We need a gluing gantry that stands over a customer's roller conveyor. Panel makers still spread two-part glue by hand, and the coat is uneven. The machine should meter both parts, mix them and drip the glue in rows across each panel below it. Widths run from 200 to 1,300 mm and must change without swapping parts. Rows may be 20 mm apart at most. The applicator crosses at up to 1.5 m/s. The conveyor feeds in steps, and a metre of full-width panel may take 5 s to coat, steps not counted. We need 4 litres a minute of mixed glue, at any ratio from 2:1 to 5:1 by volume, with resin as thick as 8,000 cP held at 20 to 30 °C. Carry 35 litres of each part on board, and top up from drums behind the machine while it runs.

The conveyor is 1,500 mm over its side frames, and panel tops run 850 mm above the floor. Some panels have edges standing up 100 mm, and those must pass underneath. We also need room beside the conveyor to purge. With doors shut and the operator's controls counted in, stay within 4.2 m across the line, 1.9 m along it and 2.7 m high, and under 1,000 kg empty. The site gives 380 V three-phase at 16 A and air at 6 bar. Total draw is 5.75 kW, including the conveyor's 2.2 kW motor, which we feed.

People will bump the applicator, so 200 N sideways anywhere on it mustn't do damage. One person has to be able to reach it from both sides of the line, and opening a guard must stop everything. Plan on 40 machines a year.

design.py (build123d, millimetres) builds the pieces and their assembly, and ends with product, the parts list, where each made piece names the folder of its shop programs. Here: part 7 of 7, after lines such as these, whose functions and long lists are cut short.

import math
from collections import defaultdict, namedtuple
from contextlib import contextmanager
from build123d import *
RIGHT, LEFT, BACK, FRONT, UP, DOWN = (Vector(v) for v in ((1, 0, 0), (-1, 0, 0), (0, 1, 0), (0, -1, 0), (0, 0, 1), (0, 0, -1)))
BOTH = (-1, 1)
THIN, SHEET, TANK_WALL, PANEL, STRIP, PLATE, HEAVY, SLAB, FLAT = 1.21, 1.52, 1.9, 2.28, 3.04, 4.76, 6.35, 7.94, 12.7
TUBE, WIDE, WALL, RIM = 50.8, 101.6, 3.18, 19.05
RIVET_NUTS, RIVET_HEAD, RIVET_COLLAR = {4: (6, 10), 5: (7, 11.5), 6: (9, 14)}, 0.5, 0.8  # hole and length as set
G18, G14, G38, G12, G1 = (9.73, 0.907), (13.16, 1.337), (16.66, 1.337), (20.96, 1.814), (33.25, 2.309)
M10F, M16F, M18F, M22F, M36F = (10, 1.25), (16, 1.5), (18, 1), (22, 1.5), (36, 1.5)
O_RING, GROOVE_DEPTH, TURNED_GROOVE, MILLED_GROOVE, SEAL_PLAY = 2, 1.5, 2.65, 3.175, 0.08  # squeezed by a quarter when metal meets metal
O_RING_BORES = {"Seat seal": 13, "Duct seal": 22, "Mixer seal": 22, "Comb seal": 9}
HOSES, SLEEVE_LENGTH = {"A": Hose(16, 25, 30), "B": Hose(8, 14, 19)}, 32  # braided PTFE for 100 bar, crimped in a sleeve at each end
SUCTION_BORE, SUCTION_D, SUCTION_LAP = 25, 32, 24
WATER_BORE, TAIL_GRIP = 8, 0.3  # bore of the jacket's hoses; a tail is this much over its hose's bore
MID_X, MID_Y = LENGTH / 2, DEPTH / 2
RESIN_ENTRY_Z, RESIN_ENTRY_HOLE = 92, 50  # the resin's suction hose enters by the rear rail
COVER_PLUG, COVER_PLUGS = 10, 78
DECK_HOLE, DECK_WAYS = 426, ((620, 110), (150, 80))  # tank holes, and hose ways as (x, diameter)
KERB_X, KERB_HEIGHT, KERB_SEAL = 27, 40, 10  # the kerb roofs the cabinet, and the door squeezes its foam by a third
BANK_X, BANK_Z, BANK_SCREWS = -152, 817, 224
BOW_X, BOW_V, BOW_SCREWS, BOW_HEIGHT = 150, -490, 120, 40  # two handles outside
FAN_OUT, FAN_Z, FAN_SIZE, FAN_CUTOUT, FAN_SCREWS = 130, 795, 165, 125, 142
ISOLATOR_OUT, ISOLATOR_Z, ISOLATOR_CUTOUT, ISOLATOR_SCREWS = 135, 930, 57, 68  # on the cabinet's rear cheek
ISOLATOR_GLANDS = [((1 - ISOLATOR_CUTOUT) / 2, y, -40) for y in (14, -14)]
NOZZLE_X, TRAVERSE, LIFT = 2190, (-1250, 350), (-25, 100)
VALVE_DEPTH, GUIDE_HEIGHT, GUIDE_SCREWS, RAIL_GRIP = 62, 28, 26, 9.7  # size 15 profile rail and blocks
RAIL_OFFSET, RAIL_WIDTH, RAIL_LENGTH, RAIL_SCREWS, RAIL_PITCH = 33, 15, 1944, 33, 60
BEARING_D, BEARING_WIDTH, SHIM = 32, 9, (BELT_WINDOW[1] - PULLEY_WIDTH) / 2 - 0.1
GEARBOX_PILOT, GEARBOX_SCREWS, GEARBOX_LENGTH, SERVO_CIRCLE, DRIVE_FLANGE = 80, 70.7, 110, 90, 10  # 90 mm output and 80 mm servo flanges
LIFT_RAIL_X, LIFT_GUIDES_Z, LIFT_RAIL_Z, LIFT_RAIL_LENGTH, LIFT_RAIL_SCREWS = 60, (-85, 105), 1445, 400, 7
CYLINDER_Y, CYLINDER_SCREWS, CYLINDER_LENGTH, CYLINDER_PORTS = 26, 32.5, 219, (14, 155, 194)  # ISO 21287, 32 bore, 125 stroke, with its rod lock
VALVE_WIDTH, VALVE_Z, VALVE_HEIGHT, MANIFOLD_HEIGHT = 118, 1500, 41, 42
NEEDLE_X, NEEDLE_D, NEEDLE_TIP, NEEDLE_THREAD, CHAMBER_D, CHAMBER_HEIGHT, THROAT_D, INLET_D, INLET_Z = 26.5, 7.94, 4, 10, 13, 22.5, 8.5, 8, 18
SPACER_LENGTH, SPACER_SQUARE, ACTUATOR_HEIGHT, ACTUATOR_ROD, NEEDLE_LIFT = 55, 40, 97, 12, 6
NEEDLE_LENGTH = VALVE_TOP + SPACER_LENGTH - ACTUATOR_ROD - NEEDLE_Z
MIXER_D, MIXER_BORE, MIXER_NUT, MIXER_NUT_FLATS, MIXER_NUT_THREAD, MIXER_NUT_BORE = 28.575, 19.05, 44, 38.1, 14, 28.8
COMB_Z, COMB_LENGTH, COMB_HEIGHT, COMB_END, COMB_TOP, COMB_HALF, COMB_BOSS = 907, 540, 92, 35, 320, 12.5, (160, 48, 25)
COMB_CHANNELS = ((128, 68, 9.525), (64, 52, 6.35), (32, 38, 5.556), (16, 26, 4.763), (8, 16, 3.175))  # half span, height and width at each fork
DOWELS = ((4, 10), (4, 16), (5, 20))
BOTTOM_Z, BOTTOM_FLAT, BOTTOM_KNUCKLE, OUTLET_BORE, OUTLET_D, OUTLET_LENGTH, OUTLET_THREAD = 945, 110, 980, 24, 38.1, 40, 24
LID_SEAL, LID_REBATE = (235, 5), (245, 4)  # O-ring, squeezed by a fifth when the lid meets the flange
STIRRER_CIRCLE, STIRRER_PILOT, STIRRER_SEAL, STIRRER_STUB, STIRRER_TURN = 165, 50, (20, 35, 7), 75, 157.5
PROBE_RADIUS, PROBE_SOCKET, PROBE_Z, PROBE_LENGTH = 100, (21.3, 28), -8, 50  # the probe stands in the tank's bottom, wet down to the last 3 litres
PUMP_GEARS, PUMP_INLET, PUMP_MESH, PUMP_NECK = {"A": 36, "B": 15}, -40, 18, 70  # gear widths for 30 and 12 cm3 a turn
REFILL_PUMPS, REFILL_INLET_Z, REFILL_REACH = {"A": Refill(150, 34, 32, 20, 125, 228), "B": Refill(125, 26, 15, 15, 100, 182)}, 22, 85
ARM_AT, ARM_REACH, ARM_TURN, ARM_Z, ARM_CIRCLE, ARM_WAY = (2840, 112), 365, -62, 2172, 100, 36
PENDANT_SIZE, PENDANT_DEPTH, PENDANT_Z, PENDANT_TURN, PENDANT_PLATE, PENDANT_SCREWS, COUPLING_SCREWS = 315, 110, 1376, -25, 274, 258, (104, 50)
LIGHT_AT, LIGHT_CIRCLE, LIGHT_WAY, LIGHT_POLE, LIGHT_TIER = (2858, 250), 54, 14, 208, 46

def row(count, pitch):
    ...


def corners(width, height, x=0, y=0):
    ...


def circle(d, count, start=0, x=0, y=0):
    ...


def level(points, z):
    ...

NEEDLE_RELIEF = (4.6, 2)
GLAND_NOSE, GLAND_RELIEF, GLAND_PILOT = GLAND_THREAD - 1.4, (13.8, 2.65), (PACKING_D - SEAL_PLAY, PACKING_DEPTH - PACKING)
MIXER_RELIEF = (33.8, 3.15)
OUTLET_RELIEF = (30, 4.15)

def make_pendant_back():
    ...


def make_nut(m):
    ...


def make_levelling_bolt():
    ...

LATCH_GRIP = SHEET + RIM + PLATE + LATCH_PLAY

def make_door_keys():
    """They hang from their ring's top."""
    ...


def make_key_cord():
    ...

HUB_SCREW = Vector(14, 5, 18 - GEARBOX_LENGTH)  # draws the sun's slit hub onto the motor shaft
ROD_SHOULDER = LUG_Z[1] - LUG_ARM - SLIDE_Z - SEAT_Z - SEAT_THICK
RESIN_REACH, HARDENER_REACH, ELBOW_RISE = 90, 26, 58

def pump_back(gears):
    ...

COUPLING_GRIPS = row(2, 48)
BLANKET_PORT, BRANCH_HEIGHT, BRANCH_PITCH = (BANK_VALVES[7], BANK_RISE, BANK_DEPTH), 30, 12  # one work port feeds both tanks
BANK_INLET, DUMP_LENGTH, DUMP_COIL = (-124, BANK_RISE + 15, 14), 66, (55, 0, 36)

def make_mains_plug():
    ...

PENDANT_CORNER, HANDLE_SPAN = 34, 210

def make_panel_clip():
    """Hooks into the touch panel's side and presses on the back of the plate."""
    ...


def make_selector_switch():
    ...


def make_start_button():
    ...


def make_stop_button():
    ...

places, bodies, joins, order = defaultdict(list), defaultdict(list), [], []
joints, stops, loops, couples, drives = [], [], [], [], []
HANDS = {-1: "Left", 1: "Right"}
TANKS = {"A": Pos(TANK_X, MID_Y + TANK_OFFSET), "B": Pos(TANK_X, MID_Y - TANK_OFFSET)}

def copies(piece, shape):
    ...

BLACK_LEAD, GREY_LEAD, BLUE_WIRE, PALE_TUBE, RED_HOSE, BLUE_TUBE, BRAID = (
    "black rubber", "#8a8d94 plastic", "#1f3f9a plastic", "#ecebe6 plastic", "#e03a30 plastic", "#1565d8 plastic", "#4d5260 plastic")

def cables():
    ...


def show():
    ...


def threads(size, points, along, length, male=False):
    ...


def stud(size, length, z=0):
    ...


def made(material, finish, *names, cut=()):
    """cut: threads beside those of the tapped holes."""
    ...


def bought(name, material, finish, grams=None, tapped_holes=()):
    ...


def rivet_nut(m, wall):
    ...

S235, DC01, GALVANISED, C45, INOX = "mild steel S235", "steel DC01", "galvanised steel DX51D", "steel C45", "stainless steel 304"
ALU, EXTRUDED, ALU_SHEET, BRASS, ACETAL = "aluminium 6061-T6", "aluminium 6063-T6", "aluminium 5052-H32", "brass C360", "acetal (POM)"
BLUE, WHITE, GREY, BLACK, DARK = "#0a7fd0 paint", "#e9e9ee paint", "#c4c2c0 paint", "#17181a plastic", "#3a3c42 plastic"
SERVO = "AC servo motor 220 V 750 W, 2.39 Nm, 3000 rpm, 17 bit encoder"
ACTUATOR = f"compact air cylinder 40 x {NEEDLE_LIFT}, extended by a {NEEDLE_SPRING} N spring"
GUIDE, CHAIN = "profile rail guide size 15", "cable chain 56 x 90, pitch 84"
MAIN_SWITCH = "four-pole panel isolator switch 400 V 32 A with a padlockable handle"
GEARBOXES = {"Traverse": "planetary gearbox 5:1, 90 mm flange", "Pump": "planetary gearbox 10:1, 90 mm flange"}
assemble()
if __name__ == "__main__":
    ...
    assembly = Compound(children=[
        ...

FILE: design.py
        *copies("Panel clip", make_panel_clip()),  # Panel clip
        *copies("Selector switch", make_selector_switch()),  # Selector switch
        *copies("Start button", make_start_button()),  # Start button
        *copies("Stop button", make_stop_button()),  # Stop button
        *copies("Pendant back", make_pendant_back()),  # Pendant back
        *copies("Door keys", make_door_keys()),  # Door keys
        *copies("Key cord", make_key_cord()),  # Key cord
        *copies("Nut M12", make_nut(12)),  # Nut M12
        *copies("Levelling bolt", make_levelling_bolt()),  # Levelling bolt
        *copies("Mains plug", make_mains_plug()),  # Mains plug
    ])

    product = {
        "name": "Conveyor-line glue gantry",
        "yearly": 40,
        "pieces": {
            **made(S235, BLUE, "Left foot", "Right foot", "Corner post", "Left hinge post", "Right hinge post", "Front panel post", "Rear panel post", "Leg post",
                   "Plinth rail", "Rear plinth rail", "Short base rail", "Cross rail", "Backplate rail", "Front sill", "Rear sill", "Mullion", "Middle mullion", "Outer lintel", "Inner lintel",
                   "Hinge lintel", "Top beam", "End beam", "Roof pad", "Floor plate", "Pump shelf", "Tank deck", "Bracket cheek", "Bracket top", "Strut boss", "Knee brace",
                   "Panel tab", "Latch keeper", "Pump lantern"),
            **made(DC01, BLUE, "Post cover", "Cover cheek", "Deck kerb"),
            **made(S235, "#7fbfee paint", "Chain mast"),
            **made(DC01, WHITE, "Front panel", "Rear panel", "Narrow panel", "Side panel", "Recess back", "Recess cheek", "Left roof", "Right roof", "Roof hatch", "Lift door skin",
                   "Left door skin", "Right door skin", "Document pocket", "Slot doubler", "Cabinet wrap", "Cabinet cheek", "Switch cheek"),
            **made(S235, WHITE, "Lift hinge tube", "Lift edge tube", "Lift end tube", "Lift stiffener", "Strut rib", "Pull loop", "Door rail", "Door stile",
                   "Left hinge stile", "Right hinge stile", "Door stiffener", "Seal rail", "Service rail", "Service stile", "Service hinge stile"),
            **made(GALVANISED, "zinc steel", "Backplate"),
            **made("acrylic", "clear", "Window pane"),
            **made("acrylic", "#0a48e0 plastic", "Blue pane"),
            **made("acrylic", "#6e5a50 plastic", "Arch pane", "Slot pane"),
            **made(EXTRUDED, "aluminium", "Slide girder", "Module base", "Chain tray", "Sensor post"),
            **made(EXTRUDED, GREY, "Arm boom", "Arm drop"),
            **made(ALU, "aluminium", "Head plate", "Lift lug", "Belt saddle", "Cylinder seat", "Buffer stop"),
            **made(ALU, "#1c1d20 anodised aluminium", "Carriage plate", "Module clamp"),
            **made(ALU, "#4a4850 anodised aluminium", "Idler block", "Drive block", "Block cap"),
            **made(ALU, "#12a5e0 anodised aluminium", "Valve body", "Manifold"),
            **made(ALU_SHEET, "#b4b5bb paint", "Pendant face", "Pendant back"),
            **made(C45, "blackened steel", "Idler axle", "Pulley journal", "Belt clamp"),
            **made(INOX, "chrome", "Tank shell", "Tank shoulder", "Tank bottom", "Tank flange", "Tank ring", "Jacket shell", "Jacket floor", "Swing lug", "Tank lid", "Stirrer lid"),
            **made(INOX, "chrome", "Tank outlet", cut=stud(G1, OUTLET_THREAD - OUTLET_RELIEF[1], OUTLET_THREAD - OUTLET_RELIEF[1])),
            **made(INOX, "stainless steel", "Stirrer shaft", "Stirrer paddle", "Sensor bracket"),
            **made(INOX, "stainless steel", "Needle", cut=stud(6, NEEDLE_THREAD - NEEDLE_RELIEF[1], NEEDLE_LENGTH + NEEDLE_THREAD)),
            **made(BRASS, "nickel", "Gland", cut=stud(M16F, GLAND_NOSE - GLAND_RELIEF[1], -GLAND_RELIEF[1])),
            **made(INOX, "blackened steel", "Mixer nut", cut=stud(M36F, MIXER_NUT_THREAD - MIXER_RELIEF[1], MIXER_NUT_THREAD - MIXER_RELIEF[1])),
            **made(INOX, "blackened steel", "Mixer tube", "Mixer ferrule", "Comb socket", "Comb flange"),
            **made(ALU, "#3f7a30 anodised aluminium", "Comb half"),
            **made(ACETAL, "white plastic", "Valve seat"),
            **{f"Cap screw {size}": {"bought": f"ISO4762 {size}"} for size in ("M4x12", "M4x16", "M4x20", "M5x16", "M5x20", "M5x35", "M5x40", "M5x45", "M5x60", "M5x65", "M5x100", "M6x12", "M6x16", "M6x20", "M6x60", "M8x16", "M8x20", "M8x30", "M8x90")},
            **{f"Button screw {size}": {"bought": f"ISO7380 {size}"} for size in ("M4x8", "M4x10", "M4x12", "M5x10", "M5x12", "M6x10", "M6x16", "M6x20", "M10x16")},
            **{f"Nut M{m}": {"bought": f"ISO4032 M{m}"} for m in (4, 5, 6, 8, 12)},
            **{f"Button screw {size}": {"bought": f"ISO7380 {size}", "finish": "blackened steel"} for size in ("M5x8", "M5x16")},
            **{f"Rivet nut M{m}": rivet_nut(m, WALL) for m in RIVET_NUTS},
            "Plate rivet nut": rivet_nut(5, PANEL),
            **{name: {"bought": f"ORING {bore}x{O_RING}", "material": "rubber FKM"} for name, bore in O_RING_BORES.items()},
            "Lid seal": {"bought": f"ORING {LID_SEAL[0]}x{LID_SEAL[1]}", "material": "rubber FKM"},
            "Levelling bolt": {"bought": "ISO4017 M12x60", "finish": "blackened steel"},
            "Rod nut": {"bought": "ISO4035 M10x1.25"},
            "Set screw M6x8": {"bought": "ISO4026 M6x8"},
            "Cross bolt": {"bought": "ISO4762 M8x40", "material": INOX, "finish": "stainless steel"},
            "Lock nut M8": {"bought": "ISO7040 M8", "material": INOX, "finish": "stainless steel"},
            "Clinch nut M5": {"bought": "CLINCH M5"},
            "Washer M10": {"bought": "ISO7089 M10"},
            "Bearing inner ring": {"bought": "BEARING 6002"},
            "Bearing outer ring": {"bought": "BEARING 6002"},
            "Idler shim": bought(f"spacer ring 15 x 20 x {SHIM:g}", "steel", "steel"),
            "Idler spacer": bought("spacer sleeve 15 x 20 x 18", "steel", "steel"),
            "Strut pivot": bought("shoulder screw ISO 7379 8 x 10, M6", "steel", "zinc steel", None, stud(6, 8)),
            "Ring nut": bought("lock nut M22 x 1.5", "zinc", "zinc steel", None, threads(M22F, [(0, 0, 0)], UP, 5)),
            "Rail grommet": bought("grommet for a 25 hole in 3 mm", "rubber EPDM", "black rubber"),
            "Wide rail grommet": bought(f"grommet for a {RESIN_ENTRY_HOLE} hole in 3 mm", "rubber EPDM", "black rubber"),
            "Recess grommet": bought("grommet for a 25 hole in 1.5 mm", "rubber EPDM", "black rubber"),
            "Backplate grommet": bought("grommet for a 50 hole", "rubber EPDM", "black rubber"),
            **{f"{name} way bush": bought(f"push-in cable bush for a {d} hole", "PA6", BLACK) for name, d in (("Light", LIGHT_WAY), ("Arm", ARM_WAY))},
            **{f"{size} deck grommet": bought(f"grommet for a {d} hole", "rubber EPDM", "black rubber") for size, (_, d) in zip(("Wide", "Narrow"), DECK_WAYS)},
            "Lantern cap": bought("push-in end cap for 152.4 x 101.6 tube", "rubber EPDM", "black rubber"),
            **{f"Dowel {d}x{length}": {"bought": f"ISO2338 {d}x{length}"} for d, length in DOWELS},
            **{f"Lift hinge {half}": bought("butt hinge 84 x 54", "zinc", "black paint") for half in ("base", "leaf")},
            **{f"End hinge {half}": bought("cabinet hinge 52 x 46 with a 100 degree stop", "zinc", "chrome") for half in ("base", "leaf")},
            **{f"{hand} latch housing": bought(f"quarter-turn handle latch with a key lock, {hand.lower()}", "zinc", "chrome", None, stud(M22F, 20)) for hand in HANDS.values()},
            **{f"{hand} latch handle": bought(f"quarter-turn handle latch with a key lock, {hand.lower()}", "zinc", "chrome", None, threads(5, [(0, 0, -LATCH_GRIP - 3.8)], UP, 12)) for hand in HANDS.values()},
            "Latch tongue": bought("latch tongue 56 with ramps, 7 square", "steel", "zinc steel"),
            "Door keys": bought("keys of the door latches, on a ring", "brass", "nickel"),
            "Key cord": bought("nylon cord 2 mm", "PA6", BLUE_WIRE),
            "Bow handle": bought(f"bow handle, {BOW_SCREWS} between screws", "aluminium", "black paint", None, threads(5, [(x, 0, 0) for x in row(2, BOW_SCREWS)], UP, 12)),
            "Kerb seal": bought(f"self-adhesive EPDM foam strip {KERB_SEAL} x {KERB_SEAL}", "foam", "black rubber"),
            "Backplate skirt": bought("self-adhesive rubber strip 20 x 3", "rubber EPDM", "black rubber"),
            "Cover plug": bought(f"blind grommet for a {COVER_PLUG} hole", "rubber EPDM", "black rubber"),
            "Cable clip": bought("self-adhesive cable clip 14 x 14", "PA6", BLACK),
            "Slot nut": bought("slide-in T-slot nut M4", "steel", "zinc steel", None, threads(4, [(0, 0, 0)], UP, 4)),
            "Strut barrel": bought("gas strut 500 N, 600 long, 150 stroke", "steel", "black paint", 320),
            "Strut rod": bought("gas strut 500 N, 600 long, 150 stroke", "steel", "blackened steel", 180),
            "Locking strut barrel": bought("gas strut 500 N, 600 long, 150 stroke, with a self-locking tube for 1500 N", "steel", "black paint", 320),
            "Locking strut rod": bought("gas strut 500 N, 600 long, 150 stroke, with a self-locking tube for 1500 N", "steel", "blackened steel", 410),
            "Door buffer": bought("self-adhesive rubber buffer 14 x 14", "rubber", "black rubber"),
            "Filter fan": bought("filter fan 24 V 6 W", "ABS", "#dcdce0 plastic", 520, threads(4, level(corners(FAN_SCREWS, FAN_SCREWS), 0), UP, 9.2)),
            "Exit filter": bought("exit filter grille 165", "ABS", "#dcdce0 plastic", 160, threads(4, level(corners(FAN_SCREWS, FAN_SCREWS), 0), UP, 9.2)),
            **{f"{axis} rail": bought(f"{GUIDE}, {length} long", "steel", "steel") for axis, length in (("Traverse", RAIL_LENGTH), ("Lift", LIFT_RAIL_LENGTH))},
            **{f"{axis} block": bought(f"{GUIDE}, {length} long", "steel", "blackened steel", 180, threads(4, level(corners(GUIDE_SCREWS, GUIDE_SCREWS), GUIDE_HEIGHT), DOWN, 6))
               for axis, length in (("Traverse", RAIL_LENGTH), ("Lift", LIFT_RAIL_LENGTH))},
            "Drive pulley": bought("toothed pulley HTD 5M, 40 teeth, bore 20 with keyway", "aluminium", "aluminium", None, threads(6, [(20, 0, -27)], LEFT, 10)),
            "Idler pulley": bought("toothed idler HTD 5M, 40 teeth, bored for two 6002 bearings", "aluminium", "aluminium"),
            "Toothed belt": bought("toothed belt HTD 5M, 30 wide, steel cord", "rubber", "#3c3e46 plastic"),
            **{f"{kind} gearbox": bought(name, "aluminium", "aluminium", 1500, threads(5, level(circle(SERVO_CIRCLE, 4), -GEARBOX_LENGTH), UP, 14)) for kind, name in GEARBOXES.items()},
            **{f"{kind} carrier": bought(name, "steel", "steel", 620) for kind, name in GEARBOXES.items()},
            **{f"{kind} sun": bought(name, "steel", "steel", 320, threads(4, [(HUB_SCREW.X, -0.75, HUB_SCREW.Z)], FRONT, 12)) for kind, name in GEARBOXES.items()},
            "Servo stator": bought(SERVO, "aluminium", "#9a9ca0 paint", 2000),
            "Servo rotor": bought(SERVO, "steel", "steel", 850),
            "Brake servo stator": bought(f"{SERVO}, spring brake 24 V 3.2 Nm", "aluminium", "#9a9ca0 paint", 2550),
            "Brake servo rotor": bought(f"{SERVO}, spring brake 24 V 3.2 Nm", "steel", "steel", 900),
            "End buffer": bought("rubber buffer 25 x 28, M6 stud", "rubber", "black rubber", None, stud(6, 10)),

            "Proximity switch": bought("inductive proximity sensor 24 V PNP, 5 mm on all metals", "PBT-GF30", BLACK, 14),
            "Door switch": bought("inductive safety door sensor 24 V, 20 mm", "PBT-GF30", BLACK, 30),
            "Photocell": bought("diffuse photoelectric sensor 24 V", "PBT-GF30", BLACK, 18),
            "Barrel sensor": bought("photoelectric sensor M18, 24 V", "brass", "nickel", 55, stud(M18F, 45)),
            "Sensor nut": bought("lock nut M18 x 1", "brass", "nickel", None, threads(M18F, [(0, 0, 0)], UP, 4)),
            "Lift cylinder": bought("air cylinder ISO 21287 32 x 125 with rod lock and reed switches", "aluminium", "aluminium", 750, threads(6, level(corners(CYLINDER_SCREWS, CYLINDER_SCREWS), 0), UP, 16)),
            "Lift piston": bought("air cylinder ISO 21287 32 x 125 with rod lock and reed switches", "steel", "chrome", 260, stud(M10F, 22, ROD_SHOULDER + 22)),
            **{f"Chain {part}": bought(CHAIN, "PA6-GF30", DARK) for part in ("link", "anchor", "driver")},
            "Chain pin": bought(CHAIN, "PA6", "#f7cf1c plastic"),
            "Valve cylinder": bought(ACTUATOR, "aluminium", "aluminium", 430),
            "Valve piston": bought(ACTUATOR, "steel", "chrome", 110, threads(6, [(0, 0, -ACTUATOR_ROD)], UP, 14)),
            "Valve spacer": bought("hexagon spacer M5 x 55, male-female", INOX, "stainless steel", None, stud(5, 8) + threads(5, [(0, 0, SPACER_LENGTH)], DOWN, 12)),
            "Needle packing": bought("rod seal 8 x 12 x 4", "rubber FKM", "black rubber"),
            "Resin elbow": bought("long swivel elbow G3/8 with a crimp sleeve for DN16 hose", INOX, "stainless steel", None, stud(G38, 10)),
            "Hardener elbow": bought("swivel elbow G3/8 with a crimp sleeve for DN8 hose", INOX, "stainless steel", None, stud(G38, 10)),
            **{f"{name} hose end": bought(f"swivel stud G1/2 with a crimp sleeve for DN{hose.bore} hose", INOX, "stainless steel", None, stud(G12, 10)) for name, hose in zip(("Resin", "Hardener"), HOSES.values())},
            "Duct plug": bought("screw plug G1/4 with a face seal", INOX, "stainless steel", None, stud(G14, 10)),
            "Suction hose": bought(f"wire-reinforced suction hose {SUCTION_BORE} x {SUCTION_D}", "rubber FKM", BRAID),
            "Hose clamp": bought(f"worm-drive hose clamp {SUCTION_D}", INOX, "stainless steel"),
            "Air elbow": bought("swivel push-in elbow G1/4", "PBT-GF30", BLACK, None, stud(G14, 10)),
            "Water nipple": bought(f"hose nipple G1/4 for {WATER_BORE} bore", INOX, "stainless steel", None, stud(G14, 8)),
            "Return nipple": bought(f"hose nipple G1/4 for {WATER_BORE} bore, with a standpipe", INOX, "stainless steel", None, stud(G14, 8)),
            "Blanket regulator": bought("miniature air regulator G1/4, 0.2 bar", "aluminium", "aluminium", 70, stud(G14, 10)),
            "Flush valve": bought("air-piloted flush valve G1/4", INOX, "blackened steel", 250, stud(G14, 10)),
            "Flush actuator": bought("air-piloted flush valve G1/4", "aluminium", "#e8762c paint", 90),
            "Mixer element": bought("static mixer element 19 x 18 stages", "PP", "white plastic"),
            "Swing bolt": bought("eye bolt DIN 444 M10 x 95", INOX, "chrome", None, stud(10, 45, 95)),
            "Lid knob": bought("star knob 64, M10", INOX, "chrome", 260, threads(10, [(0, 0, 0)], UP, 34)),
            "Relief valve": bought("pressure and vacuum relief valve G1/4, 0.5 bar", INOX, "chrome", 150, stud(G14, 12)),
            "Pressure gauge": bought("pressure gauge 50, G1/4", INOX, "chrome", 120, stud(G14, 12)),
            "Level sensor": bought("ultrasonic level sensor M18, 24 V", INOX, "chrome", 60, stud(M18F, 24)),
            "Temperature probe": bought(f"Pt100 temperature sensor G1/4 x {PROBE_LENGTH}", INOX, "chrome", None, stud(G14, 12)),
            "Probe socket": bought("weld-in socket G1/4", INOX, "chrome", None, threads(G14, [(0, 0, 0)], UP, PROBE_SOCKET[1])),
            "Lifting eye": bought("lifting eye bolt M8", INOX, "chrome", None, stud(8, 10)),
            **{name: bought(f"weld-in hose elbow DN15 with a {pump.outlet} tail", INOX, "chrome") for name, pump in zip(("Refill elbow", "Small refill elbow"), REFILL_PUMPS.values())},
            "Stirrer motor": bought("gear motor 380 V 250 W, 30:1, 47 rpm", "aluminium", "#8e98a8 paint", 7000),
            "Stirrer rotor": bought("gear motor 380 V 250 W, 30:1, 47 rpm", INOX, "stainless steel", 2400),
            "Shaft seal": bought("radial shaft seal {} x {} x {}".format(*STIRRER_SEAL), "rubber FKM", "black rubber"),
            "Ball valve": bought("ball valve G1, female-male", INOX, "stainless steel", 600, threads(G1, [(0, 0, 0)], DOWN, 18) + stud(G1, 16, -60)),
            "Strainer": bought(f"Y strainer G1 with a {SUCTION_BORE} hose tail", INOX, "stainless steel", 620, threads(G1, [(0, 0, 0)], DOWN, 18)),
            **{name + part: bought(f"metering gear pump {size} cm3 a turn, PTFE shaft seal, relief valve at 40 bar", "steel", "steel", None,
                                   [] if part else threads(G14, [(PUMP_MESH, 29, pump_back(PUMP_GEARS[line]) + 14)], FRONT, 12) + threads(G12, [(PUMP_MESH, 0, pump_back(PUMP_GEARS[line]))], UP, 11))
               for name, line, size in (("Resin pump", "A", 30), ("Hardener pump", "B", 12)) for part in ("", " shaft")},
            "Pump coupling": bought("jaw coupling 55 x 78, bores 20 with keyways", "aluminium", "aluminium", None, threads(6, [(27.5, 0, z) for z in COUPLING_GRIPS], LEFT, 17.5)),
            "Pressure sensor": bought("diaphragm pressure sensor G1/4, 60 bar, 24 V", INOX, "stainless steel", 90, stud(G14, 10)),
            "Temperature unit": bought("water temperature unit 220 V 900 W with pump, thermostat and thermal cut-out", "steel", GREY, 26000),
            "Flush tank": bought("pressure pot 8 l, 6 bar, with a capped filler neck", INOX, "stainless steel"),
            "Refill pump": bought("air-driven diaphragm pump G1/2, with hose tails of 15", "aluminium", GREY, 3800),
            "Resin refill pump": bought("air-driven diaphragm pump G1, with hose tails of 32 and 20", "aluminium", GREY, 6000),
            "Filter regulator": bought("filter regulator G1/4", "aluminium", "#d9d5c8 paint", 480, [t for s in BOTH for t in threads(G14, [(s * 28, 0, 0)], LEFT * s, 12)]
                                       + threads(G14, [(8, -28, 4)], BACK, 10)),
            "Regulator collar": bought("filter regulator G1/4", "acetal (POM)", "#f0561e plastic"),
            "Bowl latch": bought("filter regulator G1/4", "acetal (POM)", "#f0561e plastic"),
            "Regulator knob": bought("filter regulator G1/4", "acetal (POM)", "#8f9094 plastic"),
            "Pressure switch": bought("digital air pressure sensor G1/4, 24 V", "PBT-GF30", BLACK, 35, stud(G14, 8)),
            "Solenoid bank": bought("bank of nine solenoid valves 24 V 2 W, eight 5/2 and one 5/3 with throttles", "aluminium", "aluminium", 1900,
                                    threads(10, [(x, 0, 0) for x in row(2, BANK_SCREWS)], UP, 16) + threads(G14, [BANK_INLET], RIGHT, 12) + threads(G18, [BLANKET_PORT], DOWN, 8)),
            "Air branch": bought("swivel push-in Y fitting G1/8 for two 6 mm tubes", "PBT-GF30", BLACK, None, stud(G18, 6)),
            "Dump valve": bought("3/2 solenoid dump valve G1/4, 24 V 3 W, with a silencer", "aluminium", "aluminium", 230, stud(G14, 10)),
            "DIN rail": bought("top-hat rail 35 x 7.5", "steel", "zinc steel"),
            "Mains plug": bought("mains plug IEC 60309, 400 V 16 A, three phases, neutral and earth", "PA6 V0", "#c8282a plastic", 210),
            "Cord clamp": bought("strain-relief cable clamp for a 14 mm cord", "PA6 V0", BLACK),
            "Earth tag": bought("ring terminal M5 for the earth wire", "copper", "tin"),
            "Wiring duct": bought("slotted wiring duct 50 x 40", "PVC", "#b8bab8 plastic"),
            "Mains terminals": bought("five shrouded terminals 400 V 32 A, three phases, neutral and earth, with rail clip", "PA6 V0", "#9a9c9a plastic", 130),
            "Main isolator": bought(MAIN_SWITCH, "PA6 V0", "#f2c400 plastic", 340, threads(4, level(corners(ISOLATOR_SCREWS, ISOLATOR_SCREWS), 0), UP, 9.2)
                                    + threads(M16F, ISOLATOR_GLANDS, RIGHT, 9)),
            "Isolator handle": bought(MAIN_SWITCH, "PA6 V0", "#e0342e plastic"),
            "Cable gland": bought("cable gland M16 x 1.5 with a strain-relief clamp", "PA6 V0", BLACK, None, stud(M16F, 8)),
            "Conveyor socket": bought("four-pole panel socket 400 V 16 A with a cap", "PA6 V0", DARK, 140),
            "Circuit breaker": bought("three-pole circuit breaker 400 V C16 with rail clip", "PA6 V0", "#d8d8d4 plastic", 340),
            "Motor breaker": bought("motor circuit breaker 400 V, 0.63 to 1 A, with rail clip", "PA6 V0", DARK, 280),
            "Contactor": bought("contactor 400 V 18 A, 24 V coil, with rail clip", "PA6 V0", DARK, 360),
            "Heater relay": bought("solid-state relay 230 V 10 A with rail clip", "PA6 V0", DARK, 220),
            "Power supply": bought("power supply 220 V to 24 V 10 A with rail clip", "aluminium", "aluminium", 1000),
            "PLC": bought("PLC 24 V, 24 inputs, 16 outputs, three pulse axes, with rail clip", "PC V0", "#d8d8d4 plastic", 650),
            "Analogue module": bought("six-channel analogue module 24 V with rail clip", "PC V0", "#d8d8d4 plastic", 220),
            "Output module": bought("PLC output module 24 V, 16 outputs with a separate load supply, with rail clip", "PC V0", "#d8d8d4 plastic", 220),
            "Safety relay": bought("two-channel safety relay 24 V, instant and 0.5 s delayed contacts, with rail clip", "PC V0", "#f2c400 plastic", 420),
            "Terminal strip": bought("terminal strip 400 V 32 A with earth and neutral terminals, 2 A fuse terminals and rail clip", "PA6 V0", "#9a9c9a plastic", 420),
            "Servo drive": bought("servo drive 220 V 750 W, 15 A peak, quick stop, brake output, safe torque off", "PC V0", BLACK, 1500),
            "Conveyor inverter": bought("inverter 380 V 2200 W, safe torque off", "PC V0", DARK, 1900),
            "Mains filter": bought("mains filter 400 V 20 A, three phases and neutral", "steel", "zinc steel", 1300),
            "Arm base": bought("support arm swivel base 44/64 with friction brake and stops", "aluminium", GREY),
            "Arm swivel": bought("support arm swivel base 44/64 with friction brake and stops", "aluminium", GREY),
            "Arm elbow": bought("support arm elbow 44/64", "aluminium", GREY),
            "Coupling socket": bought("support arm swivel coupling 44/64 with friction brake and stops", "aluminium", GREY),
            "Coupling flange": bought("support arm swivel coupling 44/64 with friction brake and stops", "aluminium", GREY),
            "Pendant frame": bought("pendant enclosure 315 x 315 x 110", "aluminium", "aluminium", 3200,
                                    [t for s in BOTH for t in threads(4, level(corners(PENDANT_SCREWS, PENDANT_SCREWS), s * (PENDANT_DEPTH / 2 - 4)), DOWN * s, 12)
                                     + threads(6, [(s * PENDANT_SIZE / 2, y, 0) for y in row(2, HANDLE_SPAN)], LEFT * s, 14)]
                                    + threads(6, [(x, PENDANT_SIZE / 2, z) for x, z in corners(*COUPLING_SCREWS)], FRONT, 14)),
            "Pendant corner": bought("pendant enclosure 315 x 315 x 110", "ABS", "#55566a plastic"),
            "Pendant handle": bought("tube handle, 210 between screws", "aluminium", "aluminium", 220),
            "Touch panel": bought("7 inch touch panel 24 V 10 W", "PC", DARK, 520),
            "Touch screen": bought("7 inch touch panel 24 V 10 W", "glass", "white plastic"),
            "Panel clip": bought("fixing clip for a touch panel", "PA6-GF30", BLACK),
            "Selector switch": bought("selector switch 22 mm, 24 V", "PA6", BLACK, 35, stud(M22F, 16)),
            "Start button": bought("push button 22 mm, 24 V", "PA6", "#18a878 plastic", 30, stud(M22F, 16)),
            "Stop button": bought("emergency stop button 22 mm, 24 V, two break contacts", "PA6", "#e0342e plastic", 55, stud(M22F, 16)),
            "Light stand": bought("stack light 24 V 6 W, three tiers", "ABS", "#d6d0c8 plastic"),
            "Pale light tier": bought("stack light 24 V 6 W, three tiers", "PC", "#efb0a4 plastic"),
            "Amber light tier": bought("stack light 24 V 6 W, three tiers", "PC", "#ffd98a plastic"),
        },
        "bodies": bodies,
        "joins": joins,
        "joints": joints,
        "stops": stops,
        "loops": loops,
        "couples": couples,
        "drives": drives,
        "tools": [{"on": "Comb half-1", "at": [NOZZLE_X, MID_Y, COMB_Z], "payload_kg": 2}],
        # 380 V, three phases with neutral and earth, 16 A: cord, clamp, mains terminals. Phases and neutral go on through the four-pole isolator 32 A, which is worked and
        #   padlocked from outside, and the filter 20 A to three C16 breakers and the neutral terminals. Earth passes no switch: mains terminals, terminal strip, backplate, frame, cabinet door.
        #   Breaker 1 (220 V): the 24 V supply, and through the heater relay the temperature unit (4 A, cable through the upper way).
        #   Breaker 2, contactor 1 (220 V): three servo drives, 15 A peak each; each motor has a black 4 x 1.5 power cable and a grey encoder cable.
        #     The traverse's power cable has two more cores, from its drive's brake output to its spring brake.
        #   Breaker 3: motor breaker and contactor 2 to the stirrer (0.8 A, up the tank riser), contactor 3 to the inverter and on to the socket for the customer's conveyor.
        # 24 V, 10 A from the power supply over the fuses of the terminal strip: PLC, analogue module, safety relay and the cabinet's fan; all coils return to the supply.
        #   PLC inputs: two limits and home, the lift's reed switches (through the chain), air pressure, the safety relay's state.
        #   PLC outputs, 14 of 16: pulse, direction and enable of three drives, the inverter, the heater relay, three tiers of the stack light.
        #   Output module, 11 of 16: contactor 2, and ten solenoids (two needles, flush, lift up and down, two refills, flush pot, tank air, rod lock).
        #   Analogue inputs: two levels, two temperatures, two pump pressures. The touch panel's cable brings its supply and data; two selectors and start go to its inputs.
        #   Safety relay: the stop button and the sensors of both lift doors, both end doors and the service door; the start button's second contact resets it.
        #     At once it orders the drives' quick stop, and cuts the dump valve and the output module's load supply: the stirrer stops, the air is vented, needles and flush shut, the rod lock holds.
        #     After 0.5 s it takes the drives' torque off, which lets the brake fall in, and drops contactors 1 and 3.
        # Air, 6 bar: filter regulator, dump valve, solenoid bank. Glue: tank under 0.2 bar of air, ball valve, strainer, gear pump, hose in the chain, needle valve, mixer, comb.
        "cables": cables(),
        "order": order,
        "show": show(),
        "spec": {
            "grams": 900000,
            "volts": 380,
            "watts": 5750,  # with the conveyor that it feeds
            "loads": [{"in": "Tank shell-1", "bar": 0.5}, {"in": "Valve body-1", "bar": 40}, {"in": "Mixer tube-1", "bar": 40}, {"in": "Comb half-1", "bar": 40},
                      {"on": "Comb half-1", "newtons": 200, "way": list(RIGHT), "at": [NOZZLE_X - COMB_HALF, MID_Y, COMB_Z + COMB_END]}],
            "flows": [{"of": "glue", "bar": 40, "in": [NOZZLE_X + s * (VALVE_WIDTH / 2 + reach), MID_Y, VALVE_Z + INLET_Z + ELBOW_RISE - 2], "out": [NOZZLE_X, MID_Y + COMB_CHANNELS[-1][0], COMB_Z + 1],
                       "open": {f"needle {line}": NEEDLE_LIFT}, "shut": {f"needle {line}": 0}, "bore": 1.5} for s, line, reach in zip(BOTH, TANKS, (RESIN_REACH, HARDENER_REACH))],
        },
    }
